We build packaging machines and need an overhead delta picker robot that lifts goods off a belt, turns and tilts them, and sets them into cases.
We will sell it as a bare mechanism. The customer adds five servo motors (with brakes and absolute encoders), cabling and a controller.

1. Payload: 12 kg at the tool, anywhere in a working circle of 1900 mm diameter.
2. Height: one common band of at least 150 mm over that whole circle.
3. Motion: three directions, a turn of 180° each way about the vertical, and a tilt of 90° each way from straight down.
4. Wrist, continuous: 80 N m in turn and 40 N m in tilt. Speed, each moving alone: 180 rpm in turn and 110 rpm in tilt.
5. Arm motors: 110 mm pilot, four M8 on a 130 mm circle, shaft 24 x 50 mm, 7.5 N m rated, 12 N m peak, 3000 rpm.
6. Wrist motors: 80 mm pilot, four M6 on a 100 mm circle, shaft 19 x 40 mm, 3000 rpm.
7. No electric cable may flex in service.
8. Tool face: bore and hole pattern of ISO 9409-1-100-6-M8.
9. It hangs from the customer's steel frame on M16 bolts. The frame will be drilled to your pattern. Mass without motors: 120 kg at most.
10. A bump must not make a joint come apart over the goods.
11. If the control fails at full speed, each arm must be brought to rest without overloading its drive.
12. A wrist gearbox must be changeable with arms and platform left hanging.
13. Place of use: a dry, dusty packing hall, behind guards.
14. Volume: 60 a year. This is a premium product: precision and uptime come before cost, but tooling must suit the volume.

The designer's answer:

**What the rim of the circle asks**

The hard case is the platform 950 mm off centre. Seen from an arm at right angles to that move, a rod must lean sideways by asin(950/L). With 1100 mm rods that is 60°, and a compact fork joint fouls long before that. With 1250 mm it is 49.5°, so I choose 1250.

The shoulders stand 320 mm from the centre, the elbows 530 mm further out and 42 mm lower. Arm and rod stretch to 1782 mm. The arm opposite the platform needs 1643 mm at the lowest point of the rim, so it never runs straight.

The arm motors give 7.5 x 40 = 300 N m through a bought 40:1 planetary gearbox, 480 N m at peak, at 75 rpm. Holding 12 kg at the rim takes about 170 N m by estimate. The rest is for acceleration.

**Wrist power without moving cables**

Motors on the platform would be simple, but their cables would flex and their mass would ride with every pick. All five motors therefore stand on the head.

Turn and tilt go down through telescopic shafts. Two shafts side by side lose, because the tilt axis turns with the turn axis, so its drive must arrive on the turn axis anyway. One shaft runs inside the other, and their cardans share centres. The platform stays level, so both cardans of a shaft bend equally and the turn arrives evenly.

**A telescope in two parts**

The outer telescope runs from 936 to 1481 mm between cardan centres. At the centre, 936 sets the top of the band. At the rim, √(1481² − 950²) = 1136 sets the bottom. That leaves 200 mm in common. A third section would use more of the shoulders' swing, but it adds play and rollers for height nobody asked for.

At the rim and the top of the band the cardans bend atan(950/936) = 45.4°, so 80 N m becomes 80/cos 45.4° = 114 N m in the telescope. On contacts 16 mm off centre that is 114/(4 x 0.016) = 1.8 kN each from torque alone. Plain sliding at a friction of 0.15 would drag with 1.1 kN, nine times the payload's weight. So eight sealed track rollers run on a hardened, ground 45 mm square steel tube, four for each sense of torque. Eccentric pins take out their play. The inner shaft uses a bought 16 mm ball spline.

One arm dropped alone bends the cardans past 54°, so the yokes are dished to clear 57.5°.

**Arms and rods**

The upper arm is an 85 x 81 mm carbon tube. At its root the rated drive torque alone puts 300 x 446/530 = 252 N m on it, or 24 MPa on a section modulus of 10,600 mm³. The rods' tubes are 28 x 25 mm carbon at 222 g each; aluminium of the same size would weigh 384 g. The ends are aluminium, bonded in.

**Joints that cannot jump off**

Ball cups held by springs are light and quick to change, but a bump can pop them open. I use captive joints. A forked steel knuckle stands at each end of an axle, and a 10 mm pin passes through the rod's eye. Both run in full-complement needle bearings behind lip seals, greased for life. Each eye carries about 3.0 kN at rated torques by estimate, against 11.1 kN static. The pins are case-hardened because the needles run directly on them.

**The drive block**

The tilt reducer stands on the centre line over the inner shaft. The turn reducer stands 138 mm beside it and drives the hollow shaft through module 2 gears of 58 and 80 teeth.

- Turn: 10 x 80/58 = 13.8, so 3000 rpm gives 217 rpm. 80 N m needs 5.8 N m from the motor, before losses.
- Tilt: 5 x 45/19 x 40/20 = 23.7, so 127 rpm. 40 N m needs 1.7 N m.

**The wrist**

Bevels alone would load the inner shaft with 40/2 = 20 N m. A spur stage of 19 to 45 teeth ahead of them cuts this to 8.4 N m, which spares the small inner cardans. The price is a tilt axis 48 mm ahead of the turn axis.

The wrist hangs in a 150 x 176 mm four-point bearing in the platform. The tilt shaft runs in two 6004 bearings 64 mm apart and carries the hand on two cheeks.

**Shoulders and their stops**

Each gearbox sits in a 28 mm bracket under the 30 mm head plate. The rods also push the bracket sideways, so the stop block is screwed to both bracket and plate and doubles as a gusset. Two 8 mm polyurethane pads on each arm hub meet it at 55° up and 95° down. Foam rings end the telescope's own travel.

**Made for sixty a year**

Casting patterns for the large parts would serve only 60 to 180 pieces a year, and every bearing seat would still need machining. Structural parts are milled or turned from 6061, and yokes, cardan rings and rod ends from 7075. Sheet covers are laser cut. Pads and foam rings are cut on steel-rule dies. Spur gears are hobbed and case-hardened without ground flanks, so they are cut thin to run free after the quench. Reducers, bearings, ball spline, bevel pair and carbon tubes are bought.

**Building and servicing**

Arms, rods and telescope tubes are bonded in jigs first. Brackets, gearboxes and stop blocks go onto the head plate, then the arms, then the drive block. The inner telescope hangs next, and the outer one slides over it. Platform and wrist follow, and the rods are pinned last. The mechanism carries no cable or hose.

To change a wrist reducer, the tilt motor and the tower's back cover come off and one clamp-collar screw is eased through the plinth. Four screws release the tower with the tilt reducer; six more then free the lid with the turn reducer. Shafts, arms and platform stay hanging.

**Check against the brief**

- Payload and circle: the reach is met for the platform's centre, but missed for the tool. It hangs 48 mm off that centre, so turned inward it reaches only 950 − 48 = 902 mm. With the platform at the 998 mm it would need, the pads at 95° leave about 126 mm of height, so the arms must swing further down. The telescope would then allow 158 mm, which leaves only 8 mm for longer dampers, so it must be lengthened too. Holding torque is 170 of 300 N m by estimate; cycle rate is to be tested.
- Common height: met for the platform's centre, 200 mm, but missed for the tool, as above. At its very bottom one arm is within a degree of its pad, so use the middle 150. The longer dampers asked for below will take from the rest.
- Turn and tilt angles: met. Turn is endless; tilt is limited only by the controller.
- Wrist torque: tilt is met by ratio, turn is missed with the 6 N m motor that the program lists; to be tested under load. With 5% lost in the gears, the turn motor must give about 5.8/0.95 = 6.1 N m, so a 6 N m motor would fall 2% short. With 40 N m of tilt at the same time, the inner shaft can add its 8.4 N m to the turn, which makes (80 + 8.4)/13.8/0.95 = 6.7 N m, so the list must ask for an 8 N m motor, which would cover losses of up to a fifth. Whether a motor that strong is sold with the wrist motors' small face must be checked. Peaks leave little in hand: the tilt peak of 75 N m can add 75/4.74 = 16 N m to the turn. With 160 N m of turn that would put (160 + 16) x 58/80 = 128 N m on the turn reducer, which bears 120. The program still lists that 160; it must come down to 140 N m, which makes 113. With both at their peaks the tilt bearings carry about 4.2 of 5.0 kN static.
- Wrist speed: met at 217 and 127 rpm, each alone. Tilt follows the difference between the two shafts, so at 180 rpm of turn it falls to (600 − 180)/4.74 = 89 rpm in one sense.
- Motor faces, holes for M16 and still cables: met, with pilots of 110 and 80 mm, four M8 on 130 mm and four M6 on 100 mm, hubs for 24 x 50 and 19 x 40 mm shafts, six 17.5 mm holes and every motor on the head.
- Tool face: met for bore and holes; the rim is 114 mm across.
- Mass: met by estimate. My budget was 100 kg and the pieces add up to about 108, under the 120 allowed. To be weighed.
- Captive joints: met; a head and an M5 screw with its washer shut in each rod pin.
- Stops at full speed: missed. The pads' lever is short, and a full-speed hit gives about 1000 N m by estimate, against the gearbox's 480. They protect the drive up to about half speed, and the foam rings are reckoned for only 1.5 m/s. Before release, dampers with a longer stroke must replace both, worked out to stop a full-speed arm within the 480 N m, and the platform with its load within what the cardans bear. Their stroke comes out of the height that the longer telescope and the wider arm swing give, and whether 150 mm remains must be checked. A motor still at its peak uses up 12 x 40 = 480 N m by itself, so the list of what the customer's cabinet supplies must also ask for a guard on the arm drives that works apart from the control, limits their speed and cuts their torque before a stop is reached; so far it names only a two-channel stop circuit. Its limits are to be set with the dampers. The model below doesn't have these dampers yet: it still has the short pads and foam rings.
- Gearbox change: met.
- Dust: ball and needle bearings are sealed and the wrist's gear case is closed, but the upper gear case has a key hole behind an unsealed sheet cover, and the inner cardans' plain bushes run open. The hole needs a plug and the bushes need seals; to be tested.
- Tooling for 60 a year: met, with jigs, soft jaws and steel-rule dies, and no moulds or casting patterns. Cost: not costed.
- Precision and uptime: not shown; the play at the tool and the bearings' life must be worked out before release.

Two more trade-offs remain. The turn gears keep up to 0.15 mm of backlash at 80 mm radius, or 0.11°. The arms also swing up past the mounting face, so the customer's frame must leave three sectors open, and the centre too, where the drive block stands. Whether it can is still to be asked.

design.py (build123d, millimetres) builds the pieces and their assembly, and ends with product, the parts list, where each made piece names the folder of its shop programs. Its other words: bodies: what moves as one, the first standing still; joins: how the copies of a body hold; joints: a tree, each at 0 in the pose drawn; stops: copies that meet at the end of a range; loops: pins that close a linkage; couples: gears, screws, belts and cables; order: each copy with the way it comes from, and how far; show: about six seconds of the product at work; stands: false if it is held, hung or bolted down; mounted: what a wall, door or bench holds; part_of: the larger machine; carries: the load of its use; yearly: how many are made in a year; spec: the ratings, loads, sizes and flows of such a product; tools: tool points with their payload. Part 1 of 4:

FILE: design.py
"""Five-axis delta picker, 1900 mm working circle, 12 kg: the mechanism as it is sold, ready for the buyer's five servo motors."""
import functools
import math

from build123d import *


def sin(degrees):
    return math.sin(math.radians(degrees))


def cos(degrees):
    return math.cos(math.radians(degrees))


def tan(degrees):
    return math.tan(math.radians(degrees))


def polar(radius, angles, centre=(0, 0)):
    return [(centre[0] + radius * cos(a), centre[1] + radius * sin(a)) for a in angles]


def circle(radius, count, first=0):
    return polar(radius, [first + 360 * k / count for k in range(count)])


def mirrored(points):
    """A half outline and its mirror image across the second axis."""
    return [*points, *[(-p[0], *p[1:]) for p in reversed(points)]]


# In outlines and turned profiles a corner is (x, y), (x, y, r) if rounded, and (x, y, -c) if chamfered.

# ---- Standards
PITCH = {3: 0.5, 4: 0.7, 5: 0.8, 6: 1, 8: 1.25, 10: 1.5, 12: 1.75}
TAP_DRILL = {3: 2.5, 4: 3.3, 5: 4.2, 6: 5, 8: 6.8, 10: 8.5, 12: 10.2}
CLEARANCE = {3: 3.4, 4: 4.5, 5: 5.5, 6: 6.6, 8: 9, 10: 11, 12: 13.5, 16: 17.5}
COUNTERBORE = {4: 8, 5: 10, 6: 11, 8: 15, 10: 18, 12: 20}
CAP_HEAD = {4: (7, 3), 5: (8.5, 4), 6: (10, 5), 8: (13, 6), 10: (16, 8), 12: (18, 10)}  # ISO 4762: head, key
SMALL_KEY = {3: 2, 4: 2.5, 5: 3, 6: 4, 8: 5}  # ISO 10642 and ISO 7380
BUTTON_HEAD = {3: (5.7, 1.65), 4: (7.6, 2.2), 5: (9.5, 2.75), 6: (10.5, 3.3)}  # ISO 7380: diameter, height
SUNK_HEAD = 2.24  # ISO 10642: head over thread
LEAD = 0.5  # lead-in of seats and spigots
SLIP = 0.02  # play of a located fit, off the shaft
PILOT_PLAY = 0.1  # of a pilot in a milled bore
TIGHT, SNUG, PRESS = 0.01, 0.02, 0.03  # interference on the diameter: of a thin pin or a shaft in a ball bearing, of that bearing in its seat, and of a pin, hub or needle cup
SHRINK = 0.04  # on the diameter, of a hub that is warmed to 150 C and shrunk on
END_PLAY = 0.05  # beside a thrust washer
PLAY_SHIM = 0.5  # a stack of shim rings that sets an end play: 0.2 to 0.8 as it is filled at assembly
DIAMOND_LAND, DIAMOND_WAIST = 0.16, 0.7  # of a diamond pin's diameter. In each pair of pins the round dowel places the piece and the diamond pin clocks it
BACKLASH = {2: 0.1, 1.5: 0.06}  # hobbed into each spur gear, by module. The quench takes 0.05 to 0.17 of the turn mesh's 0.2 and up to 0.08 of the wrist mesh's 0.12, so both run free as hardened
BOND = 0.2  # epoxy gap on the diameter


def tight(d):
    """The radius of a shaft's seat that is pressed into a bearing of that bore."""
    return (d + TIGHT) / 2


# ---- Linkage
SHOULDER_R, SHOULDER_DROP = 320, 110
ARM_REACH, ARM_DROP = 530, 42
ROD_L, ROD_GAP = 1250, 130
PLATFORM_R = 120
ARM_ANGLES = (0, 120, 240)
ARM_UP, ARM_DOWN = 55, 95  # where the pads touch; they give 4 degrees more
TURN, TILT = -54, 62
CARDAN_RISE = 37  # lower cardan over the platform's axles
ROD_RUN = SHOULDER_R + ARM_REACH - PLATFORM_R
ROD_FALL = math.sqrt(ROD_L**2 - ROD_RUN**2)
TELESCOPE_L = ARM_DROP + ROD_FALL - CARDAN_RISE

# ---- Head plate: origin in the middle of its top
PLATE_T, PLATE_R, PLATE_WAIST, WAIST_ANGLE = 30, 430, 215, 53
LOBE_Y, NOTCH_X, NOTCH_HALF, HORN = -137, 313, 46, (360, 104)
CEILING_HOLES = [(398, -106), (332, 78)]  # M16
BRACKET_SCREWS, BRACKET_DOWELS = (186, 262, 378), (208, 397)
PLATE_SINK = 11
EYE_MOUTH = 20  # countersink of the lifting eyes' threads
PEDESTAL_PILOT, PEDESTAL_SCREWS = 96, circle(57, 6, 30)

# ---- Shoulder: origin on its axis, x along the arm, y along the axis
BRACKET_IN, BRACKET_T, BRACKET_R, BRACKET_BACK, BRACKET_SLOPE = -46, 28, 88, -148, 22
BRACKET_OUT, BRACKET_TOP = BRACKET_IN - BRACKET_T, SHOULDER_DROP - PLATE_T
BRACKET_MID = BRACKET_IN - BRACKET_T / 2
BRACKET_PINS = [(x - SHOULDER_R, BRACKET_MID) for x in BRACKET_DOWELS]
LABEL_W, LABEL_H, LABEL_T, LABEL_AT = 60, 46, 0.5, (-108, 28)
STOP_HALF, STOP_BOTTOM, STOP_FOOT, STOP_SINK = 14, -68, (-112, -70), 12
STOP_SCREWS = [(-88, 60), (-88, 9), (-88, -42)]
BRACE_SCREWS = [(-116, 0), (-48, 0)]  # the stop block is screwed to the head plate too, and so braces the bracket sideways
ZERO_PIN, ZERO_HOLE, ZERO_SCREW = (-32, 63), (-65, 57), (-138, 58)  # for the calibration fixture
PAD_TOP, PAD_FROM, PAD_TO, PAD_W, PAD_CORNER, PAD_SCREWS = 50, 8, 54, 26, 4, (24, 44)
PAD_T, PAD_PLATE_T, PAD_PLAY = 8, 2, 0.4  # the elastomer is bonded on a steel plate, which lies in a pocket of the hub
PAD_SEAT = PAD_TOP - PAD_T - PAD_PLATE_T

# ---- Shoulder gearbox and adapter: origin on the bracket's outer face, z toward the motor
SHOULDER_RATIO = 40
GEARBOX_PILOT, GEARBOX_FLANGE, GEARBOX_FLANGE_T, GEARBOX_D, GEARBOX_L = 110, 146, 8, 118, 40
GEARBOX_SCREWS = circle(67.5, 16)
JACK_HOLES = (11, 13)  # these two of its threads go right through the bracket
OUTPUT_D, OUTPUT_FACE, (OUTPUT_DOWEL, *OUTPUT_SCREWS) = 80, -32, circle(31.5, 12)  # ISO 9409-1-63, with eleven M6
ADAPTER_PILOT, ADAPTER_STEP, ADAPTER_FACE, ADAPTER_W, ADAPTER_BORE, ADAPTER_SEAT = 80, 76, 114, 122, 62, 90
ADAPTER_SCREWS = circle(51, 4, 30)
MOTOR_PILOT, MOTOR_HOLES, MOTOR_SHAFT = 110, circle(65, 4, 45), (24, 50)  # IEC 60072 flange FF130; shaft: diameter, length
CLAMP_HUB_D, HUB_SLIT = 52, 1.5
INPUT_SCREW, INPUT_SCREW_AT, INPUT_SCREW_SEAT = (8, 20), (-19, 96), 6  # across the slit at the hub's mouth: size, its y and z, the x of its head; the adapter's key hole is in line

# ---- Upper arm
ARM_D, ARM_BORE, ARM_FROM, ARM_TO, ARM_SPIGOT = 85, 81, 84, 503, 55
HUB_IN, HUB_OUT, HUB_R, HUB_CONE_R, HUB_BORE, HUB_FLOOR = -44, 46, 43.5, 64, 76, -32
HUB_SEAT, HUB_PILOT = BRACKET_OUT - OUTPUT_FACE, OUTPUT_D + PILOT_PLAY  # the pilot's play lets the dowel find its hole
HUB_JIG_HOLES = [(54, 16), (54, -16)]  # the bonding jig's pins go in here
HUB_PROFILE = [(0, -HUB_R), (HUB_CONE_R, -HUB_R), (HUB_CONE_R, 2), (ARM_D / 2, ARM_FROM), ((ARM_BORE - BOND) / 2, ARM_FROM),
               ((ARM_BORE - BOND) / 2, ARM_FROM + ARM_SPIGOT, -1), (36, ARM_FROM + ARM_SPIGOT), (36, 76), (28, 62), (0, 62)]  # inside
# The cover is pushed in by hand and held by its O-ring, so that no press bears on the gearbox.
COVER_SPIGOT, COVER_LEAD, COVER_RING, COVER_RING_Z = HUB_BORE - 0.1, 0.8, (72.75, 1.78), -3.5  # ISO 3601-1 size 040, NBR
COVER_GROOVE_D, COVER_GROOVE = 73.2, (COVER_RING_Z + 1.2, COVER_RING_Z - 1.2)  # it squeezes the ring by a fifth
COVER_PROFILE = [(0, 2), (39.5, 2, -1), (39.5, 0), (COVER_SPIGOT / 2, 0), (COVER_SPIGOT / 2, COVER_GROOVE[0]), *[(COVER_GROOVE_D / 2, z) for z in COVER_GROOVE], (COVER_SPIGOT / 2, COVER_GROOVE[1]),
                 (COVER_SPIGOT / 2, -7, -LEAD), (35, -7), (35, -3), (0, -3)]
ELBOW_R, ELBOW_SLANT, ELBOW_FLARE, ELBOW_POCKET, ELBOW_FLOOR, ELBOW_BLEND = 15, 16, 8, 35, -28, 2
ELBOW_RIB_W, ELBOW_RIB_H, ELBOW_RIB_BLEND = 10, 7, 5.1  # under the hollow's roof; its corners are round

# ---- Rod joints: origin on the pin, x along it, y outward along the axle, z along the rod
AXLE_BEARING, ROD_BEARING = (14, 20, 12), (10, 14, 10)  # full-complement drawn cups HN1412 and HN1010, greased for life
FULL_RIM, FULL_NEEDLES = 1, 24
SEAL_W = 3  # lip seals in the cups' own seats: G14x20x3 at the axle's mouth, G10x14x3 on both sides of the eye
AXLE_WASHER, ROD_WASHER = (24, 15, 1), (18, 10, 1)  # polymer thrust washers: outside, bore, thickness
BOSS_HALF, AXLE_WAY, AXLE_SEAT = 46, 19, LEAD + SEAL_W + AXLE_BEARING[2] + 1
AXLE_D, AXLE_HALF, AXLE_WEB = 18.5, 29, 9  # the sleeve that joins two knuckles between their bearings, and half the length of its core, which both are screwed to
AXLE_PIN, AXLE_PIN_R = (2.5, 24), 4.9  # it sets the pins of both knuckles parallel
AXLE_PROFILE = [(AXLE_BEARING[0] / 2, -AXLE_HALF, -LEAD), (AXLE_D / 2, -AXLE_HALF, -LEAD), (AXLE_D / 2, AXLE_HALF, -LEAD), (AXLE_BEARING[0] / 2, AXLE_HALF, -LEAD)]
CORE_D = AXLE_BEARING[0] - 2 * SLIP
CORE_PROFILE = [(0, -AXLE_WEB), (CORE_D / 2, -AXLE_WEB, -0.3), (CORE_D / 2, AXLE_WEB, -0.3), (0, AXLE_WEB)]
ROD_D, ROD_BORE, ROD_FROM, ROD_SPIGOT, EYE_R, EYE_T, NECK = 28, 25, 55, 32, 12, ROD_BEARING[2] + 2 * SEAL_W, 1.5
EYE_PLAY = 0.3  # along the pin, square to the rod, so it adds no play to the rod's length
KNUCKLE_W, KNUCKLE_R, KNUCKLE_SLOT, KNUCKLE_THROAT, THROAT_R = 26, 11, EYE_T + 2 * ROD_WASHER[2] + EYE_PLAY, -12.5, 1
BOSS_FACE, JOURNAL_ROOT = BOSS_HALF - ROD_GAP / 2, 0.5
KNUCKLE_BACK, JOURNAL_D, JOURNAL_END = BOSS_FACE + AXLE_WASHER[2] + PLAY_SHIM + END_PLAY, AXLE_BEARING[0] - SLIP, AXLE_WEB - ROD_GAP / 2  # the needles run on the journal
KNUCKLE_PROFILE = [(0, KNUCKLE_R), (17.5, KNUCKLE_R), (17.5, KNUCKLE_BACK), (JOURNAL_D / 2, KNUCKLE_BACK, JOURNAL_ROOT), (JOURNAL_D / 2, JOURNAL_END, -0.3), (0, JOURNAL_END)]
PIN_D, PIN_STUB, PIN_HEAD, PIN_END = ROD_BEARING[0] - SLIP, 8, KNUCKLE_W / 2 + END_PLAY, 0.3 - KNUCKLE_W / 2  # its screw draws its shoulder against one ear and leaves the fork unpinched
PIN_SHOULDER, PIN_RELIEF_D, PIN_RELIEF_W = -KNUCKLE_SLOT / 2, 7.6, 1  # the relief lets the shoulder seat flat
PIN_WASHER = (15, 5.3, 2)  # DIN 7349, hardened: it bridges the ear's hole under the screw's head
PIN_PROFILE = [(0, PIN_HEAD + 2.5), (6.5, PIN_HEAD + 2.5, -1), (6.5, PIN_HEAD), (PIN_D / 2, PIN_HEAD), (PIN_D / 2, PIN_SHOULDER, -0.2), (PIN_RELIEF_D / 2, PIN_SHOULDER),
               (PIN_RELIEF_D / 2, PIN_SHOULDER - PIN_RELIEF_W), ((PIN_STUB - SLIP) / 2, PIN_SHOULDER - PIN_RELIEF_W), ((PIN_STUB - SLIP) / 2, PIN_END, -0.3), (0, PIN_END)]
ROD_END_PROFILE = [(0, -EYE_R), (ROD_D / 2, -EYE_R), (ROD_D / 2, ROD_FROM), ((ROD_BORE - BOND) / 2, ROD_FROM), ((ROD_BORE - BOND) / 2, ROD_FROM + ROD_SPIGOT, -1),
                   (10, ROD_FROM + ROD_SPIGOT), (10, ROD_FROM + 4), (0, ROD_FROM + 4)]

# ---- Drive block: origin in the middle of the head plate's top
TURN_X, TURN_MODULE, TURN_TEETH = -138, 2, (58, 80)  # gears
TURN_RATIO, TILT_RATIO = 10, 5  # reducers
GEAR_Z, GEAR_W = 78, 22
SHAFT_BEARING, SHAFT_BEARING_Z = (50, 80, 16), (-17, 46)  # 6010
INNER_BEARING, INNER_BEARING_Z = (17, 35, 10), -31  # 6003; it stands on the drive yoke, which sets the inner cardan's height, and is free to rise as the block warms
INNER_SEAT_END = INNER_BEARING_Z + INNER_BEARING[2] + 0.5
PEDESTAL_D, PEDESTAL_H, PEDESTAL_SEAT = 131, 16, (SHAFT_BEARING[1] + SLIP) / 2
PEDESTAL_PROFILE = [(PEDESTAL_SEAT, -17, -LEAD), ((PEDESTAL_PILOT - PILOT_PLAY) / 2, -17, -LEAD), ((PEDESTAL_PILOT - PILOT_PLAY) / 2, 0), (PEDESTAL_D / 2, 0), (PEDESTAL_D / 2, PEDESTAL_H),
                    (PEDESTAL_PILOT / 2 - SLIP, PEDESTAL_H), (PEDESTAL_PILOT / 2 - SLIP, 62, -LEAD), (PEDESTAL_SEAT, 62, -LEAD), (PEDESTAL_SEAT, 46), (36, 46), (36, -1), (PEDESTAL_SEAT, -1)]
CASE_BOTTOM, CASE_FLOOR, CASE_STEP, CASE_LEDGE, CASE_TOP, CASE_NECK = 31, 41, 69, 75, 107, -100
CASE_BOSS, CASE_HALF = (67, 70), 92  # radius at the pedestal and under the case; half width
CASE_OUTLINE = [(93, -CASE_HALF, 10), (93, CASE_HALF, 10), (CASE_NECK, CASE_HALF, 40), (-205, 68, 8), (-205, -68, 8), (CASE_NECK, -CASE_HALF, 40)]
CASE_PLUGS = [(0, GEAR_Z + GEAR_W / 2), (0, CASE_FLOOR + 3)]  # to grease the teeth and to drain
RIB_END, RIB_T, RIB_CHAMFER, RIB_HOLE = -200, 10, 7, (-177, 47)
LID_TOP, LID_PADS = 115, {131: (-200, -29, 66), 145: (-184, -78, 54)}  # top: from x, to x, half width
LID_SCREWS, LID_DOWELS, LID_SEAT = [(x, s * y) for x, y in ((78, 77), (-72, 79), (-191, 55)) for s in (1, -1)], [(83, 58), (-98, -76)], 110
REDUCER_Z, REDUCER_W, REDUCER_PILOT, REDUCER_TOP, BLOCK_TOP = 145, 90, 70, 182, 208
REDUCER_SCREWS, PINION_SCREWS, TURN_ADAPTER_SCREWS = circle(52, 4, 45), circle(20, 8), circle(33, 4, 30)
WRIST_SCREW, WRIST_SCREW_AT, WRIST_SCREW_SEAT = (5, 16), (-13.5, 196), 5.5  # of the wrist reducers' clamp hubs, as on the shoulders
WRIST_HUB_KEY, KEY_HOLE = (-WRIST_SCREW_AT[0], WRIST_SCREW_AT[1]), 8  # in line with those screws, from the back
WRIST_MOTOR_PILOT, WRIST_MOTOR_HOLES, WRIST_MOTOR_SHAFT = 80, circle(50, 4, 45), (19, 40)  # IEC 60072 flange FF100
TOWER_FROM, TOWER_TO, TOWER_HALF, TOWER_SEAT = -92, 55, 50, 155
COVER_T, COVER_GAP, COVER_SCREW_Z = 1, 0.5, 203  # sheet covers on the tower's sides and end
COVER_SCREWS, END_COVER_SCREWS = [(x, COVER_SCREW_Z) for x in (-88, -28, 31)], [(y, COVER_SCREW_Z) for y in (-25, 25)]
TOWER_FOOT, PLINTH_END, PLINTH_HALF, PLINTH_CORNER = min(LID_PADS), TOWER_TO - 1, 47, 4.1  # the lid's lower pad runs on behind the covers as a plinth, so that the tower stands on one face
TOWER_POCKET = (-68, 36, 62, 64)  # x, length, width, depth
TOWER_SCREWS, TOWER_DOWELS, TOWER_GRIP = [(47, 41), (47, -41), (-58, 41), (-58, -41)], [(30, 41), (-70, -41)], 32  # screwed down from above
TILT_REDUCER_SCREWS, COUPLING_SCREWS, COUPLING_TOP = circle(39, 8, 22.5), circle(20, 4, 45), 133
YOKE_SCREWS = [(sx * 16, sy * 33) for sx in (1, -1) for sy in (1, -1)]
YOKE_DOWELS = [(0, 38), (0, -38)]  # they centre the outer cardan on the inner one
HOLLOW_BORE, HOLLOW_TOP, TURN_BORE, TURN_SEAT_FROM = 28, 105, 48, 61.5  # the wheel's seat is smaller than the journals, so that the bearings pass it
TURN_SEAT, TURN_GROOVE = TURN_BORE + SHRINK, (45.5, 1.85)  # the shrink fit alone holds 500 N m; key and circlip back it up
HOLLOW_PROFILE = [(17.5, -31, -LEAD), (46, -31, -LEAD), (46, -19), (29, -19), (29, -17), (tight(50), -17), (tight(50), TURN_SEAT_FROM, -0.3), (TURN_SEAT / 2, TURN_SEAT_FROM),
                  (TURN_SEAT / 2, GEAR_Z + GEAR_W), (TURN_GROOVE[0] / 2, GEAR_Z + GEAR_W), (TURN_GROOVE[0] / 2, GEAR_Z + GEAR_W + TURN_GROOVE[1]), (TURN_SEAT / 2, GEAR_Z + GEAR_W + TURN_GROOVE[1]),
                  (TURN_SEAT / 2, HOLLOW_TOP, -1), (HOLLOW_BORE / 2, HOLLOW_TOP, -LEAD), (HOLLOW_BORE / 2, INNER_SEAT_END), (17.5, INNER_SEAT_END)]
# The coupling is a slotted sleeve on the tilt reducer, shut on the inner shaft by a clamp collar. With that one screw eased through the plinth's back, tower or lid lifts off, and the centre drive stays as it hangs.
INNER_D, INNER_END, INNER_GUIDE, INNER_TOP, INNER_STEP, COUPLING_BORE = 20, -80, -47, 130, 110, 17
INNER_SEAT, INNER_PIN_ANGLE = COUPLING_BORE - SLIP, TURN  # the fork's pins stand at this angle to the key
INNER_PROFILE = [(0, INNER_END), (8 - SLIP / 2, INNER_END, -LEAD), (8 - SLIP / 2, INNER_GUIDE - 1), (8.5 - SLIP / 2, INNER_GUIDE), (8.5 - SLIP / 2, INNER_BEARING_Z - 1.1), (8.1, INNER_BEARING_Z - 1.1), (8.1, INNER_BEARING_Z),
                 (tight(17), INNER_BEARING_Z), (tight(17), INNER_BEARING_Z + INNER_BEARING[2]), (INNER_D / 2, INNER_BEARING_Z + INNER_BEARING[2]), (INNER_D / 2, INNER_STEP),
                 (INNER_SEAT / 2, INNER_STEP), (INNER_SEAT / 2, INNER_TOP, -1), (0, INNER_TOP)]
CLAMP_COLLAR, COUPLING_NECK = (22, 42, 15), 128  # bore, outside, width; the underside of the coupling's flange
COUPLING_FROM, COUPLING_SLEEVE = COUPLING_NECK - CLAMP_COLLAR[2], CLAMP_COLLAR[0] - SLIP
COLLAR_SCREW_AT, COLLAR_SCREW_SEAT = (16, COUPLING_NECK - CLAMP_COLLAR[2] / 2), 6  # its x and z; the y of its head
COUPLING_PROFILE = [(COUPLING_BORE / 2, COUPLING_FROM, -LEAD), (COUPLING_SLEEVE / 2, COUPLING_FROM, -LEAD), (COUPLING_SLEEVE / 2, COUPLING_NECK), (26, COUPLING_NECK), (26, COUPLING_TOP),
                    (12 - SLIP, COUPLING_TOP), (12 - SLIP, COUPLING_TOP + 2, -0.3), (COUPLING_BORE / 2, COUPLING_TOP + 2)]
WHEEL_R, PINION_R = (TURN_MODULE * (z + 2) / 2 for z in TURN_TEETH[::-1])
WHEEL_PROFILE = [(TURN_BORE / 2, 62, -LEAD), (29.7, 62), (29.7, 64), (35, 64), (35, GEAR_Z, 2), (WHEEL_R, GEAR_Z), (WHEEL_R, GEAR_Z + GEAR_W), (TURN_BORE / 2, GEAR_Z + GEAR_W, -0.3)]
PINION_PROFILE = [(0, GEAR_Z), (PINION_R, GEAR_Z), (PINION_R, GEAR_Z + GEAR_W), (27, GEAR_Z + GEAR_W, 1), (27, 103), (12 - SLIP, 103), (12 - SLIP, 106, -LEAD), (0, 106)]
# Keys to DIN 6885: width, height, length, depth in the shaft
WHEEL_KEY, COUPLING_KEY, PINION_KEY, TILT_KEY, CHEEK_KEY = (14, 9, 32, 5.5), (5, 5, 14, 3), (5, 5, 12, 3), (6, 6, 22, 3.5), (6, 6, 14, 3.5)
WHEEL_KEY_Z, COUPLING_KEY_Z = 81, 120

# ---- Cardans: origin at the joint's centre, y along the yoke's pins, z toward its shaft
EAR_R, EAR_IN, EAR_OUT, EAR_FLOOR, EAR_RECESS = 18, 53, 68, 64, 29
EAR_TIP = [(EAR_IN, -EAR_R), (63, -EAR_R), (EAR_OUT, -13)]
TRUNNION_BEARING, TRUNNION_WASHER = (18, 24, 14), (28, 19, 1)  # drawn cup HK1814-RS, its seal toward the ring; the polymer washer under the trunnion's head shuts its other end
EAR_SEAT, CARDAN_PLAY = EAR_FLOOR - 0.2 - TRUNNION_BEARING[2], 0.02  # the shims under the trunnions' shoulders are stacked to leave this play
RING_BORE, RING_FLAT, RING_PILOT, PILOT_D, TRUNNION_BORE = 68, 49, 45, 12, 8.4
RING_PROFILE = [(RING_BORE / 2, -11, -6), (51, -11, -2), (51, 11, -2), (RING_BORE / 2, 11, -6)]
# Each trunnion stands with its shoulder on its shims on the ring's flat, under an M8 screw at 18 kN: the joint stays shut to 60 N m, against 15 at the turn's peak torque.
TRUNNION_D, TRUNNION_HEAD, TRUNNION_FOOT, TRUNNION_END = TRUNNION_BEARING[0] - SLIP, EAR_FLOOR + TRUNNION_WASHER[2] + CARDAN_PLAY, RING_FLAT + PLAY_SHIM, RING_PILOT + 0.5
TRUNNION_PROFILE = [(0, TRUNNION_END), ((PILOT_D - SLIP) / 2, TRUNNION_END, -0.3), ((PILOT_D - SLIP) / 2, TRUNNION_FOOT), (TRUNNION_D / 2, TRUNNION_FOOT, -0.3), (TRUNNION_D / 2, TRUNNION_HEAD, JOURNAL_ROOT),
                    (TRUNNION_WASHER[0] / 2, TRUNNION_HEAD), (TRUNNION_WASHER[0] / 2, EAR_OUT, -1), (0, EAR_OUT)]
DISH_R, DISH_FLOOR = 25, 66  # each yoke's floor is dished for its mate's ears, so that a cardan bends 57.5 degrees: one arm alone reaches its pad and crushes it first
DRIVE_YOKE_TOP, DRIVE_YOKE_FLOOR, DRIVE_YOKE_HALF = 79, 63, 29
DRIVE_YOKE_PROFILE = [*EAR_TIP, (EAR_OUT, 61), (49, DRIVE_YOKE_TOP), (13, DRIVE_YOKE_TOP), (13, DISH_FLOOR), (DISH_R, DISH_FLOOR), (31, DRIVE_YOKE_FLOOR), (46, DRIVE_YOKE_FLOOR), (46, 34), (EAR_IN, 24)]
DRIVE_YOKE_SIDE = [(EAR_R, 0), (EAR_R, 30, 10), (DRIVE_YOKE_HALF, 46), (DRIVE_YOKE_HALF, DRIVE_YOKE_TOP + 1)]
BOWL_FLOOR = 62
BOWL_INSIDE = [(37, BOWL_FLOOR), (47, 42), (EAR_IN, 22)]
BOWL_SIDE = [(EAR_R, 0), (EAR_R, 34, 30), (36, BOWL_FLOOR, 10), (70, BOWL_FLOOR), (70, 130)]
CLAMP_SIDE = [*BOWL_SIDE[:3], (44, BOWL_FLOOR), (44, 130)]  # the slit's lips are blunt
CLAMP_FROM, CLAMP_TO, CLAMP_SCREW, CLAMP_SEAT, CLAMP_PLAY, SLIT = DISH_FLOOR, 86, (-31, 75), 10, 0.05, 2
LOCK_SCREW, LOCK_SEAT, LOCK_L, DOG_D, DOG_L = (14, CLAMP_SCREW[1]), 35, 16, 5.5, 4  # two M8 screws to ISO 4028, whose dog points pin the square member
CLAMP_YOKE_PROFILE = [*EAR_TIP, (EAR_OUT, 24), (60, 46), (40, 68), (40, CLAMP_TO, -1), (0, CLAMP_TO), (0, DISH_FLOOR), (DISH_R, DISH_FLOOR), *BOWL_INSIDE]
FORK_GAP, FORK_R, FORK_EAR, FORK_THROAT, FORK_END, FORK_PINS = 27, 20, 7, 22, 61, (42, 55)
FORK_PROFILE = [(0, -FORK_EAR), (FORK_R - 2, -FORK_EAR), (FORK_R, -4), (FORK_R, FORK_THROAT), (12, 34), (12, FORK_END, -LEAD), (8, FORK_END, -LEAD), (8, 30), (0, 30)]
FORK_THROAT_R = 3  # at the ears' roots
FORK_SIDE = [(FORK_EAR, 0), (FORK_EAR, 22, 6), (13, 33), (13, FORK_END + 1)]
CROSS_W, CROSS_T = FORK_GAP - 0.2, 12

# ---- Telescope: heights from the lower cardan, or down from the upper one
SQUARE, SQUARE_CORNER = 45, 2.6  # across the ground flats; corner of the holes that take it
SQUARE_STOCK, SQUARE_WALL, SQUARE_R, SQUARE_END = 46, 3, 5, 850  # the steel tube that it is ground from
SQUARE_BORE = SQUARE_STOCK - 2 * SQUARE_WALL
TUBE_D, TUBE_BORE, TUBE_FROM, SLEEVE_TOP = 74, 70, DISH_FLOOR, 120
STOP_RING_D, STOP_RING_T, STOP_PIN = 66.5, 10, (5, 12)
# The slide bush guides the square member's tail in the lower tube; its bead snaps into the stop ring's groove and shuts the pins in.
SLIDE_D, BEAD_D, BEAD_FROM, BEAD_TO = TUBE_BORE - 0.2, STOP_RING_D - 0.8, 2, STOP_RING_T - 2
STOP_RING_PROFILE = [(0, 0), (STOP_RING_D / 2, 0, -0.8), (STOP_RING_D / 2, BEAD_FROM), (BEAD_D / 2, BEAD_FROM), (BEAD_D / 2, BEAD_TO), (STOP_RING_D / 2, BEAD_TO), (STOP_RING_D / 2, STOP_RING_T, -0.8), (0, STOP_RING_T)]
SLIDE_PROFILE = [(STOP_RING_D / 2, 0), (SLIDE_D / 2, 0, -0.6), (SLIDE_D / 2, STOP_RING_T, -0.6), (STOP_RING_D / 2, STOP_RING_T), (STOP_RING_D / 2, BEAD_TO - 0.05), (BEAD_D / 2, BEAD_TO - 0.05),
                 (BEAD_D / 2, BEAD_FROM + 0.05), (STOP_RING_D / 2, BEAD_FROM + 0.05)]
BUFFER_D, BUFFER_T, BUFFER_STACK, RISE_STACK = 68, 10, 4, 2  # rings of cellular polyurethane: a stack on the stop ring for a fall, and one in the sleeve yoke for an overrun upward
BUFFER_FROM = SQUARE_END - STOP_RING_T - BUFFER_STACK * BUFFER_T
SLEEVE_YOKE_PROFILE = [*EAR_TIP, (EAR_OUT, 24), (62, 48), (40, 71), (40, SLEEVE_TOP, -LEAD), ((TUBE_D + BOND) / 2, SLEEVE_TOP, -LEAD), ((TUBE_D + BOND) / 2, TUBE_FROM),
                       (28, TUBE_FROM), (28, TUBE_FROM - 1.5), *BOWL_INSIDE]
COLLAR_TOP, COLLAR_D, COLLAR_BORE, COLLAR_FLOOR, COLLAR_SEAT, CAP_T = 764, 120, 114, -110, -114, 4
COLLAR_PROFILE = [(COLLAR_BORE / 2, 0, -LEAD), (COLLAR_D / 2, 0), (COLLAR_D / 2, -114, 25), (42, -160, 25), (42, -176, -2), ((TUBE_D + BOND) / 2, -176, -LEAD),
                  ((TUBE_D + BOND) / 2, COLLAR_SEAT), (TUBE_BORE / 2 + 0.1, COLLAR_SEAT), (TUBE_BORE / 2 + 0.1, COLLAR_FLOOR, -1.5), (COLLAR_BORE / 2, COLLAR_FLOOR)]
COLLAR_PLUG_Z, COLLAR_VENT_Z, COLLAR_VENTS = -52, -104, (45, 135, 225, 315)
ROLLER, ROLLER_RACE, ROLLER_TYRE, ROLLER_SIDE = (8, 24, 15), 12, 14, (19, 2)  # sealed yoke roller NATV 8 PP; its crown of R500 is drawn flat
ROLLER_OFFSET, ROLLER_ROOM, ROLLER_POCKET, ROLLER_RING_T, ROLLER_NOTCH = 16, ROLLER[2] + 0.1, 49.5, 28, (24, 32.5)
ROLLER_PRELOAD, ECCENTRIC = 0.04, 0.4  # each roller is set by its eccentric pin, until the square member's wall springs by so much
ROLLER_X = (SQUARE + ROLLER[1]) / 2 - ROLLER_PRELOAD
ROLLER_PIN_D, ROLLER_STUB_D, ROLLER_STUB_L, ROLLER_PIN_TOP = 10, 7, 8, ROLLER_NOTCH[1] - ROLLER_OFFSET + 5
ROLLER_PIN_PROFILE = [(0, -ROLLER_ROOM / 2 - ROLLER_STUB_L), ((ROLLER_STUB_D - SLIP) / 2, -ROLLER_ROOM / 2 - ROLLER_STUB_L, -LEAD), ((ROLLER_STUB_D - SLIP) / 2, -ROLLER_ROOM / 2),
                      ((ROLLER_PIN_D - SLIP) / 2, -ROLLER_ROOM / 2), ((ROLLER_PIN_D - SLIP) / 2, ROLLER_PIN_TOP, -LEAD), (0, ROLLER_PIN_TOP)]
PIN_LOCKS = [tuple(Vector(ROLLER_X, 28).rotate(Axis.Z, 90 * k))[:2] for k in range(4)]
TIES, TIE_SINK, CAP_SCREWS = circle(47, 4), 12, circle(50, 4, -16)
# Both rings and their pressed spacers are one cartridge: with cap and ties off, it slides up the square member, where every pin and lock screw lies open.
RING_GAP = -COLLAR_FLOOR / 2 - ROLLER_RING_T
RING_UNDER, SPACER_D, SPACER_L = COLLAR_FLOOR + RING_GAP, 14, RING_GAP + TIE_SINK
SPACER_PROFILE = [(4.25, 0), (SPACER_D / 2, 0, -0.3), (SPACER_D / 2, SPACER_L, -0.3), (4.25, SPACER_L)]
WIPER_T, WIPER_SQUEEZE = 10, 0.4  # the felt behind the collar's plug, which oils the tracks
SPLINE_D, SPLINE_END, NUT_D, NUT_L = 16, 790, 31, 50
SPLINE_TUBE_D, SPLINE_TUBE_BORE, SPLINE_TUBE_FROM, SPLINE_TUBE_TO = 35, 30, 74, 815
NUT_PORT_Z = SPLINE_TUBE_TO - NUT_L / 2  # with the arms level, a grease needle reaches the nut through the square member, above the collar
STEADY_D, STEADY_SEAT, STEADY_FROM, STEADY_TO = SQUARE_BORE - 0.6, SPLINE_TUBE_D - 0.8, 797, 811  # the bush that steadies the inner telescope in the square member
STEADY_PROFILE = [(STEADY_SEAT / 2, STEADY_FROM), (STEADY_D / 2, STEADY_FROM, -1), (STEADY_D / 2, STEADY_TO - 0.1, -1), (STEADY_SEAT / 2, STEADY_TO - 0.1)]
SPLINE_TUBE_PROFILE = [(SPLINE_TUBE_BORE / 2, SPLINE_TUBE_FROM), (SPLINE_TUBE_D / 2, SPLINE_TUBE_FROM), (SPLINE_TUBE_D / 2, STEADY_FROM), (STEADY_SEAT / 2, STEADY_FROM), (STEADY_SEAT / 2, STEADY_TO),
                       (SPLINE_TUBE_D / 2, STEADY_TO), (SPLINE_TUBE_D / 2, SPLINE_TUBE_TO - 2.5), (STEADY_SEAT / 2 - 0.2, SPLINE_TUBE_TO), ((NUT_D + BOND / 2) / 2, SPLINE_TUBE_TO, -LEAD),
                       ((NUT_D + BOND / 2) / 2, SPLINE_TUBE_TO - NUT_L), (SPLINE_TUBE_BORE / 2, SPLINE_TUBE_TO - NUT_L)]
TELESCOPE_ENDS = (SQUARE_END + RISE_STACK * BUFFER_T + TUBE_FROM, BUFFER_FROM + COLLAR_TOP + RING_UNDER)  # from cardan to cardan, where the buffers touch
PLUG_PROFILE = [(0, 32), (8 - SLIP / 2, 32, -LEAD), (8 - SLIP / 2, FORK_END), (12, FORK_END), (SPLINE_TUBE_D / 2, SPLINE_TUBE_FROM - 3), (SPLINE_TUBE_D / 2, SPLINE_TUBE_FROM),
                ((SPLINE_TUBE_BORE - BOND) / 2, SPLINE_TUBE_FROM), ((SPLINE_TUBE_BORE - BOND) / 2, 104, -LEAD), (12, 104), (12, 78), (0, 78)]

# ---- Platform and wrist: origin in the middle of the platform's axles, x forward on the wrist
RIM_R, LUG_R, LUG_HALF, RIM_BOTTOM, RIM_LEDGE = 98, 142, 13, -24, -11
WRIST_BEARING = (150, 176, 13)
SEAT_END = RIM_BOTTOM + 0.3  # the outer ring stands proud of its seat, so that the retainer clamps it
OUTER_SEAT, HUB_SPIGOT = WRIST_BEARING[1] - SNUG, WRIST_BEARING[0] + SNUG
PLATFORM_PROFILE = [(83, LUG_HALF, -LEAD), (83, RIM_LEDGE), (OUTER_SEAT / 2, RIM_LEDGE), (OUTER_SEAT / 2, SEAT_END, -LEAD), (RIM_R, SEAT_END), (RIM_R, -LUG_HALF), (LUG_R, -LUG_HALF, 12), (LUG_R, LUG_HALF, 12)]
RETAINER_T, RETAINER_SCREWS = 3, circle(93, 9, 10)
GREASE_ANGLE, LUG_MARKS = -75, [(94, y) for y in (-19, -10, 10, 19)]
WRIST_HUB_TOP, WRIST_HUB_BORE, WRIST_HUB_SCREWS = -6, 120, polar(68, (-45, -15, 15, 45, 135, 165, 195, 225))
# The hub seats on the wrist plate, under its screws. Its spigot is faced to the inner ring's measured width, so that the plate just nips the ring.
WRIST_HUB_PROFILE = [(WRIST_HUB_BORE / 2, RIM_BOTTOM, -LEAD), (HUB_SPIGOT / 2, RIM_BOTTOM, -LEAD), (HUB_SPIGOT / 2, RIM_LEDGE), (79, RIM_LEDGE), (79, WRIST_HUB_TOP), (EAR_OUT, WRIST_HUB_TOP),
                     *[(r, CARDAN_RISE - z) for r, z in EAR_TIP[::-1]], (EAR_IN, 14), (WRIST_HUB_BORE / 2, 0)]
WRIST_HUB_SIDE = [(EAR_R, CARDAN_RISE), (EAR_R, 12, 12), (28, WRIST_HUB_TOP, 9), (85, WRIST_HUB_TOP), (85, RIM_BOTTOM - 1)]
TILT_X, TILT_Z, TILT_RANGE = 48, -130, 90
DISC_BOTTOM, DISC_FLOOR, HOUSING_TOP, HOUSING_BOTTOM, HOUSING_L, HOUSING_W, HOUSING_R, HOUSING_CORNER = -37, -28, -48, -185, 140, 80, 73, 5
NOSE_X, NOSE_CHAMFER = TILT_X + HOUSING_L / 2, 3  # the wrist plate's front edge
HOUSING_SCREWS, HOUSING_DOWELS, HOUSING_SEAT = [(103, 18), (103, -18), (-8, 30), (-8, -30)], [(92, 30), (12, -32)], -43
SPUR_MODULE, SPUR_TEETH, SPUR_Z, SPUR_W, SPUR_FLOOR = 1.5, (19, 45), -62, 12, -64
BEVEL_MODULE, BEVEL_TEETH, BEVEL_FACE, BEVEL_FRONT, BEVEL_BACK = 2, (20, 40), 13, 29, 45  # the pinion's faces, from the tilt axis
BEVEL_BACKLASH, SHIM_T = 0.05, 1  # of the ground pair, as its shims set it
PINION_BEARING, COUNTER_BEARING, BEVEL_BEARING, TILT_BEARING = (10, 26, 8), (15, 32, 9), (20, 47, 14), (20, 42, 12)  # 6000, 6002, 6204 and 6004
BEVEL_BEARING_Z, PINION_BORE, PINION_WAY, PINION_WASHER = TILT_Z + BEVEL_BACK + SHIM_T, 15, 44.4, (18, 6.4, 1.6)
STUB_D, STUB_END, PINION_KEY_Z = PINION_BORE + SNUG, TILT_Z + BEVEL_FRONT + 0.5, -93
SPUR_R = [SPUR_MODULE * (z + 2) / 2 for z in SPUR_TEETH]
WRIST_PINION_PROFILE = [(0, 5), (8 - SLIP / 2, 5, -LEAD), (8 - SLIP / 2, -24), (tight(17), -25), (tight(17), HOUSING_TOP), (11, HOUSING_TOP), (11, SPUR_Z + SPUR_W, 1), (SPUR_R[0], SPUR_Z + SPUR_W),
                        (SPUR_R[0], SPUR_Z), (7, SPUR_Z, 1), (7, SPUR_FLOOR), (tight(10), SPUR_FLOOR), (tight(10), -72, -LEAD), (0, -72)]
COUNTER_PROFILE = [(0, -39), (tight(15), -39, -LEAD), (tight(15), HOUSING_TOP), (10, HOUSING_TOP), (10, SPUR_Z + SPUR_W, 1), (SPUR_R[1], SPUR_Z + SPUR_W), (SPUR_R[1], SPUR_Z), (13, SPUR_Z, 1),
                   (13, BEVEL_BEARING_Z + BEVEL_BEARING[2]), (tight(20), BEVEL_BEARING_Z + BEVEL_BEARING[2]), (tight(20), BEVEL_BEARING_Z - 0.4, -0.2), (STUB_D / 2, BEVEL_BEARING_Z - 0.4, 0.6),
                   (STUB_D / 2, STUB_END, -LEAD), (0, STUB_END)]
CHAMBER_R, CHAMBER_HALF, LID_R, LID_RISE = 42, 26, 55, 3
SPUR_PLUG, BEVEL_PLUGS = (14, SPUR_Z + SPUR_W / 2), polar(37, (45, 270), (TILT_X, TILT_Z))  # to grease each mesh and to drain
SIDE_SCREWS = polar(49, (0, 45, 135, 180, 235, 305), (0, LID_RISE))
TILT_END, WHEEL_BORE, WHEEL_BACK, TILT_KEY_Y, CHEEK_KEY_Y = 56, 22, CHAMBER_HALF - SHIM_T, -12, 48
WHEEL_SEAT = WHEEL_BORE + PRESS  # s6 in the wheel's H7
TILT_PROFILE = [(0, -TILT_END), (10, -TILT_END, -LEAD), (10, 0.5 - WHEEL_BACK), (WHEEL_SEAT / 2, 0.5 - WHEEL_BACK, -LEAD), (WHEEL_SEAT / 2, SHIM_T), (12.5, SHIM_T),
                (12.5, CHAMBER_HALF), (10, CHAMBER_HALF), (10, TILT_END, -LEAD), (0, TILT_END)]
CHEEK_IN, CHEEK_OUT, CHEEK_R, CHEEK_TOP, CHEEK_END, CHEEK_HALF, WASHER_D, WASHER_SEAT = 41, 58, 26, 27, -75, 33, 28, 56.5
CHEEK_CLAMP, CHEEK_CLAMP_SEAT = ((CHEEK_IN + CHEEK_OUT) / 2, 17), -19  # the screw that draws the cheek's slit shut on the shaft
CHEEK_POCKET = (-38, 40, 34, 11)  # z, width, length, depth
CHEEK_GAP = CHEEK_IN - CHAMBER_HALF - TILT_BEARING[2]
CHEEK_SPACER_PROFILE = [(10.1, 0), (12.5, 0), (12.5, CHEEK_GAP), (10.1, CHEEK_GAP)]
WASHER_PROFILE = [(0, 0), (WASHER_D / 2 - 0.1, 0), (WASHER_D / 2 - 0.1, 4, -1), (0, 4)]
BRIDGE_END, FLANGE_FACE, FLANGE_R = -87, -95, 57
BRIDGE_SCREWS = [(sx * 18, sy * (CHEEK_IN + CHEEK_OUT) / 2) for sx in (1, -1) for sy in (1, -1)]
FLANGE_BORE, FLANGE_HOLES, FLANGE_DOWEL, FLANGE_SCREWS = 63, circle(50, 6, 30), (50, 0), circle(39, 6)  # bore and holes of ISO 9409-1-100-6-M8, on a smaller rim
FLANGE_PROFILE = [(FLANGE_BORE / 2, FLANGE_FACE, -LEAD), (FLANGE_R, FLANGE_FACE, -LEAD), (FLANGE_R, BRIDGE_END), (FLANGE_BORE / 2, BRIDGE_END)]

BASE = (Align.CENTER, Align.CENTER, Align.MIN)
HANGING = (Align.CENTER, Align.CENTER, Align.MAX)
WAYS = {"+X": (1, 0, 0), "-X": (-1, 0, 0), "+Y": (0, 1, 0), "-Y": (0, -1, 0), "+Z": (0, 0, 1), "-Z": (0, 0, -1)}


# ---- Features
def outline(points):
    area = sum(a[0] * b[1] - a[1] * b[0] for a, b in zip(points, [*points[1:], points[0]]))
    with BuildSketch() as flat:
        Polygon(*[p[:2] for p in (points if area > 0 else points[::-1])], align=None)
        for x, y, size in [p for p in points if len(p) > 2]:
            corner = flat.vertices().sort_by_distance((x, y, 0))[0]
            if size > 0:
                fillet(corner, size)
            else:
                chamfer(corner, -size)
    return flat.sketch


def turned(profile, axis="Z"):
    """Revolves (radius, place along the axis) into the piece being built."""
    plane = {"Z": Plane.XZ, "Y": Plane.XY, "X": Plane.YX}[axis]
    revolve(plane * outline(profile), {"Z": Axis.Z, "Y": Axis.Y, "X": Axis.X}[axis])


def across(y):
    """The XZ plane at y; it extrudes toward -y."""
    return Plane.XZ.offset(-y)


def on(way, level, points=((0, 0),)):
    """Places on the face that looks that way; points in the two other coordinates."""
    k = "XYZ".index(way[1])
    return [Plane((*p[:k], level, *p[k:]), x_dir=(0, 1, 0) if k == 0 else (1, 0, 0), z_dir=WAYS[way]).location for p in points]


def both(axis, level, points=((0, 0),)):
    return on("+" + axis, level, points) + on("-" + axis, -level, points)


def radial(radius, angle, z):
    return Rot(0, 0, angle) * on("+X", radius, [(0, z)])[0]


def round_solid(profile):
    with BuildPart() as solid:
        turned(profile)
    return solid.part


def sink(places, steps):
    """Cuts a round hole of (diameter, depth) steps at each place."""
    cutter = round_solid([(0, -steps[0][1]), *[(d / 2, -depth) for d, depth in steps], *([(0, -steps[-1][1])] if steps[-1][0] else [])])
    with Locations(*places):
        add(cutter, mode=Mode.SUBTRACT)


def point(d, depth):
    return [(d, depth), (0, depth + d / 2 / tan(70))]


def drilled(places, d, depth, blind=False):
    sink(places, [(d, 0), *(point(d, depth) if blind else [(d, depth)])])


def seat(places, d, depth, lead=LEAD):
    sink(places, [(d + 2 * lead, 0), (d, lead), (d, depth)])


def dowel_hole(places, d, depth):
    """Reamed tight, above a drilled pilot."""
    sink(places, [(d - PRESS, 0), (d - PRESS, depth + 1.5), (d - 0.3, depth + 1.5), *point(d - 0.3, depth + 2)])


def tapped(places, size, grip, through=0):
    """A thread for a screw that enters by grip; its core is blind, or goes through so far."""
    thread = math.ceil(grip + 1.5 * PITCH[size])
    core = [(TAP_DRILL[size], through)] if through else point(TAP_DRILL[size], thread + math.ceil(1.7 * PITCH[size]))
    sink(places, [(size, 0), (size, thread), (TAP_DRILL[size], thread), *core])


def counterbored(places, size, head, depth):
    sink(places, [(COUNTERBORE[size], 0), (COUNTERBORE[size], head), (CLEARANCE[size], head), (CLEARANCE[size], depth)])


def countersunk(places, size, depth):
    sink(places, [(SUNK_HEAD * size, 0), (CLEARANCE[size], (SUNK_HEAD * size - CLEARANCE[size]) / 2), (CLEARANCE[size], depth)])

def key_seat(place, key):
    """A closed keyway under a place on the shaft's crown; its length runs along the place's x."""
    with BuildSketch(Plane(place)) as slot:
        SlotOverall(key[2], key[0])
    extrude(slot.sketch, -key[3], mode=Mode.SUBTRACT)


def key_place(radius, at, axis="Z"):
    """On a shaft along z the keyway looks to +x, on one along y to +z."""
    return (Plane((radius, 0, at), x_dir=(0, 0, 1), z_dir=(1, 0, 0)) if axis == "Z" else Plane((0, at, radius), x_dir=(0, 1, 0), z_dir=(0, 0, 1))).location


def keyway_reach(radius, key):
    return radius + key[1] - key[3] + 0.3


def flank(module, teeth, backlash):
    """(radius, half the gap's angle) from the root to past the tip of a 20 degree involute."""
    pitch, base = module * teeth / 2, module * teeth / 2 * cos(20)
    root, tip = pitch - 1.25 * module, pitch + 1.2 * module

    def half_gap(r):
        pressure = math.acos(base / max(r, base))
        return math.degrees((math.pi * module + 2 * backlash) / (4 * pitch) + math.tan(pressure) - pressure - tan(20) + math.radians(20))

    low = max(root, base)
    return [(r, half_gap(r)) for r in [root] * (root < base) + [low + (tip - low) * k / 4 for k in range(5)]]


def gap_wire(sides):
    """A tooth gap through its two flanks' points."""
    edges = [Edge.make_line(sides[0][0], sides[1][0]), Edge.make_line(sides[0][-1], sides[1][-1])]
    for side in sides:
        edges += [Edge.make_spline(side[-5:])] + [Edge.make_line(side[0], side[1]) for _ in side[5:]]
    return Wire.combine(edges)[0]


def spur_teeth(module, teeth, z, width):
    """Cuts the gaps; a tooth stands on +x."""
    gap = Face(gap_wire([[Vector(r * cos(a), s * r * sin(a), z) for r, a in flank(module, teeth, BACKLASH[module])] for s in (1, -1)]))
    with PolarLocations(0, teeth, 180 / teeth):
        add(Solid.extrude(gap, (0, 0, width)), mode=Mode.SUBTRACT)


def ear_side(side, centre=0, radius=EAR_R):
    """Trims a turned yoke to its two ears, as seen along the pins."""
    with BuildSketch(across(90)) as view:
        add(outline(mirrored(side)))
        with Locations((0, centre)):
            Circle(radius)
    extrude(view.sketch, 180, mode=Mode.INTERSECT)


def ear_seats(centre=0):
    places = both("Y", EAR_OUT, [(0, centre)])
    bore, floor = TRUNNION_BEARING[1] - PRESS, EAR_OUT - EAR_FLOOR
    sink(places, [(EAR_RECESS, 0), (EAR_RECESS, floor), (bore + 0.6, floor), (bore, floor + 0.3), (bore, EAR_OUT - RING_FLAT)])


def spanner_flats(width, z):
    """Two flats on all that lies above z."""
    with Locations(*[(s * (width / 2 + 5), 0, z) for s in (1, -1)]):
        Box(10, 20, 20, align=BASE, mode=Mode.SUBTRACT)


def axle_seats(place):
    drilled([place * p for p in on("+Y", BOSS_HALF)], AXLE_WAY, 2 * BOSS_HALF)
    seat([place * p for p in both("Y", BOSS_HALF)], AXLE_BEARING[1] - PRESS, AXLE_SEAT)


def round_arms(points):
    return [tuple(Vector(x, y).rotate(Axis.Z, a))[:2] for a in ARM_ANGLES for x, y in points]


# ---- Head
def make_head_plate():
    with BuildPart() as plate:
        with BuildSketch(Plane.XY.offset(-PLATE_T)) as plan:
            with BuildLine():
                corners = [(PLATE_R, LOBE_Y), (PLATE_R, -NOTCH_HALF), (NOTCH_X, -NOTCH_HALF), (NOTCH_X, NOTCH_HALF), (HORN[0], NOTCH_HALF), HORN]
                spots = round_arms(corners)
                for k, angle in enumerate(ARM_ANGLES):
                    Polyline(spots[6 * k:6 * k + 6])
                    ThreePointArc(spots[6 * k + 5], polar(PLATE_WAIST, [angle + WAIST_ANGLE])[0], spots[(6 * k + 6) % 18])
            make_face()
            for spot, radius in zip(spots, (30, 12, 32, 32, 10, 22) * 3):
                fillet(plan.vertices().sort_by_distance((*spot, 0))[0], radius)
        extrude(amount=PLATE_T)
        seat(on("+Z", 0), PEDESTAL_PILOT, PLATE_T)
        tapped(on("+Z", 0, PEDESTAL_SCREWS), 6, 14)
        drilled(on("+Z", 0, round_arms(CEILING_HOLES)), CLEARANCE[16], PLATE_T)
        counterbored(on("+Z", 0, round_arms([(x, BRACKET_MID) for x in BRACKET_SCREWS])), 10, PLATE_SINK, PLATE_T)
        counterbored(on("+Z", 0, round_arms([(SHOULDER_R + x, y) for x, y in BRACE_SCREWS])), 10, PLATE_SINK, PLATE_T)
        drilled(on("+Z", 0, round_arms([(x, BRACKET_MID) for x in BRACKET_DOWELS])), 8, PLATE_T)
        eyes = [radial(PLATE_WAIST + 1.5, a + WAIST_ANGLE, -PLATE_T / 2) for a in ARM_ANGLES]
        tapped(eyes, 12, 25)  # for lifting eyes
        sink(eyes, [(EYE_MOUTH, 0), (0, EYE_MOUTH / 2)])
    return plate.part


def make_shoulder_bracket():
    def underside(x):
        return -(BRACKET_R + x * sin(BRACKET_SLOPE)) / cos(BRACKET_SLOPE)

    with BuildPart() as bracket:
        with BuildSketch(across(BRACKET_IN)):
            add(outline([(BRACKET_BACK, BRACKET_TOP), (BRACKET_BACK, underside(BRACKET_BACK), 12), (BRACKET_R, underside(BRACKET_R), BRACKET_R), (BRACKET_R, BRACKET_TOP)]))
        extrude(amount=BRACKET_T)
        seat(on("-Y", BRACKET_OUT), GEARBOX_PILOT, BRACKET_T)
        tapped(on("-Y", BRACKET_OUT, GEARBOX_SCREWS), 5, 12)
        drilled(on("-Y", BRACKET_OUT, [GEARBOX_SCREWS[k] for k in JACK_HOLES]), TAP_DRILL[5], BRACKET_T)
        tapped(on("+Y", BRACKET_IN, STOP_SCREWS), 12, 17)
        tapped(on("+Z", BRACKET_TOP, [(x - SHOULDER_R, BRACKET_MID) for x in BRACKET_SCREWS]), 10, 16)
        dowel_hole(on("+Z", BRACKET_TOP, BRACKET_PINS), 8, 12)
    return bracket.part


def make_stop_block():
    def face(angle, z):  # where a pad's top lies, with the arm raised by that angle
        return (z * cos(angle) - PAD_TOP) / sin(angle), z

    lower = 180 - ARM_DOWN
    throat = polar(PAD_TOP / cos((lower - ARM_UP) / 2), [90 + (ARM_UP + lower) / 2])[0]
    with BuildPart() as block:
        with BuildSketch(across(STOP_HALF)):
            add(outline([(BRACKET_BACK, BRACKET_TOP), (BRACKET_BACK, -32, 8), (-80, STOP_BOTTOM, 4), (*face(lower, STOP_BOTTOM), 3), (*throat, PAD_TOP), (*face(ARM_UP, BRACKET_TOP), 2)]))
        extrude(amount=STOP_HALF - BRACKET_IN)
        with BuildSketch(across(-STOP_HALF)):
            Rectangle(400, 400)
            with Locations((sum(STOP_FOOT) / 2, 0)):
                Rectangle(STOP_FOOT[1] - STOP_FOOT[0], 400, mode=Mode.SUBTRACT)
        extrude(amount=-STOP_HALF - BRACKET_IN, mode=Mode.SUBTRACT)
        counterbored(on("+Y", STOP_HALF, STOP_SCREWS), 12, STOP_SINK, STOP_HALF - BRACKET_IN)
        for d, spot in ((6, ZERO_HOLE), (6 - PRESS, ZERO_PIN)):
            drilled(on("+Y", STOP_HALF, [spot]), d, 2 * STOP_HALF)
        tapped(on("+Y", STOP_HALF, [ZERO_SCREW]), 6, 12)
        tapped(on("+Z", BRACKET_TOP, BRACE_SCREWS), 10, 16)
    return block.part


def make_rating_plate():
    with BuildPart() as label:
        with BuildSketch():
            RectangleRounded(LABEL_W, LABEL_H, 1)
        extrude(amount=LABEL_T)
    return label.part


def make_motor_adapter():
    with BuildPart() as adapter:
        turned([(0, GEARBOX_L - 4), (ADAPTER_PILOT / 2 - SLIP, GEARBOX_L - 4, -LEAD), (ADAPTER_PILOT / 2 - SLIP, GEARBOX_L), (GEARBOX_D / 2, GEARBOX_L), (GEARBOX_D / 2, ADAPTER_STEP), (0, ADAPTER_STEP)])
        with BuildSketch(Plane.XY.offset(ADAPTER_STEP)) as square:
            Rectangle(ADAPTER_W, ADAPTER_W)
            chamfer(square.vertices(), 6)
        extrude(amount=ADAPTER_FACE - ADAPTER_STEP)
        seat(on("+Z", ADAPTER_FACE), MOTOR_PILOT, 5)
        drilled(on("+Z", ADAPTER_FACE), ADAPTER_BORE, ADAPTER_FACE)
        counterbored(on("+Z", ADAPTER_FACE, ADAPTER_SCREWS), 6, ADAPTER_FACE - ADAPTER_SEAT, ADAPTER_FACE)
        tapped(on("+Z", ADAPTER_FACE, MOTOR_HOLES), 8, 16)
        drilled(on("+X", ADAPTER_W / 2, [INPUT_SCREW_AT]), 10, ADAPTER_W / 2 - 14)  # for the key of the clamp hub
    return adapter.part


# ---- Upper arm
def pad_plan(z, play=0):
    with BuildSketch(Plane.XY.offset(z)) as plan:
        with Locations(((PAD_FROM + PAD_TO) / 2, 0)):
            RectangleRounded(PAD_TO - PAD_FROM + play, PAD_W + play, PAD_CORNER + play / 2)
    return plan.sketch


def make_arm_hub():
    with BuildPart() as hub:
        turned(HUB_PROFILE, "X")
        with BuildSketch(across(HUB_OUT)):
            Circle(HUB_R)
            Rectangle(ARM_FROM + ARM_SPIGOT, 2 * HUB_R, align=(Align.MIN, Align.CENTER))
        extrude(amount=HUB_OUT - HUB_IN, mode=Mode.INTERSECT)
        seat(on("+Y", HUB_OUT), HUB_BORE, HUB_OUT - HUB_FLOOR, COVER_LEAD)
        seat(on("-Y", HUB_IN), HUB_PILOT, HUB_SEAT - HUB_IN)
        drilled(on("-Y", HUB_IN, OUTPUT_SCREWS), CLEARANCE[6], HUB_FLOOR - HUB_IN)
        drilled(on("-Y", HUB_IN, [OUTPUT_DOWEL]), 6 - PRESS, HUB_FLOOR - HUB_IN)
        drilled(on("+Y", HUB_OUT, HUB_JIG_HOLES), 4, 8, blind=True)
        for side in (1, -1):
            extrude(pad_plan(side * PAD_SEAT, PAD_PLAY), side * (HUB_R - PAD_SEAT), mode=Mode.SUBTRACT)
        tapped(both("Z", PAD_SEAT, [(x, 0) for x in PAD_SCREWS[1:]]), 4, 8)
        drilled(both("Z", PAD_SEAT, [(PAD_SCREWS[0], 0)]), 4, 15)  # M4, through the wall
    return hub.part


def make_hub_cover():
    with BuildPart() as cover:
        turned(COVER_PROFILE)
        drilled(on("+Z", 2), 4, 5)  # M4, to pull it out
    return cover.part


def make_stop_pad():
    with BuildPart() as pad:
        extrude(pad_plan(0), PAD_T)
        drilled(on("+Z", PAD_T, [(x, 0) for x in PAD_SCREWS]), COUNTERBORE[4], PAD_T)  # the screws' heads lie on the plate, below the pad's stroke
    return pad.part


def make_pad_plate():
    with BuildPart() as plate:
        extrude(pad_plan(0), PAD_PLATE_T)
        drilled(on("+Z", PAD_PLATE_T, [(x, 0) for x in PAD_SCREWS]), CLEARANCE[4], PAD_PLATE_T)
    return plate.part
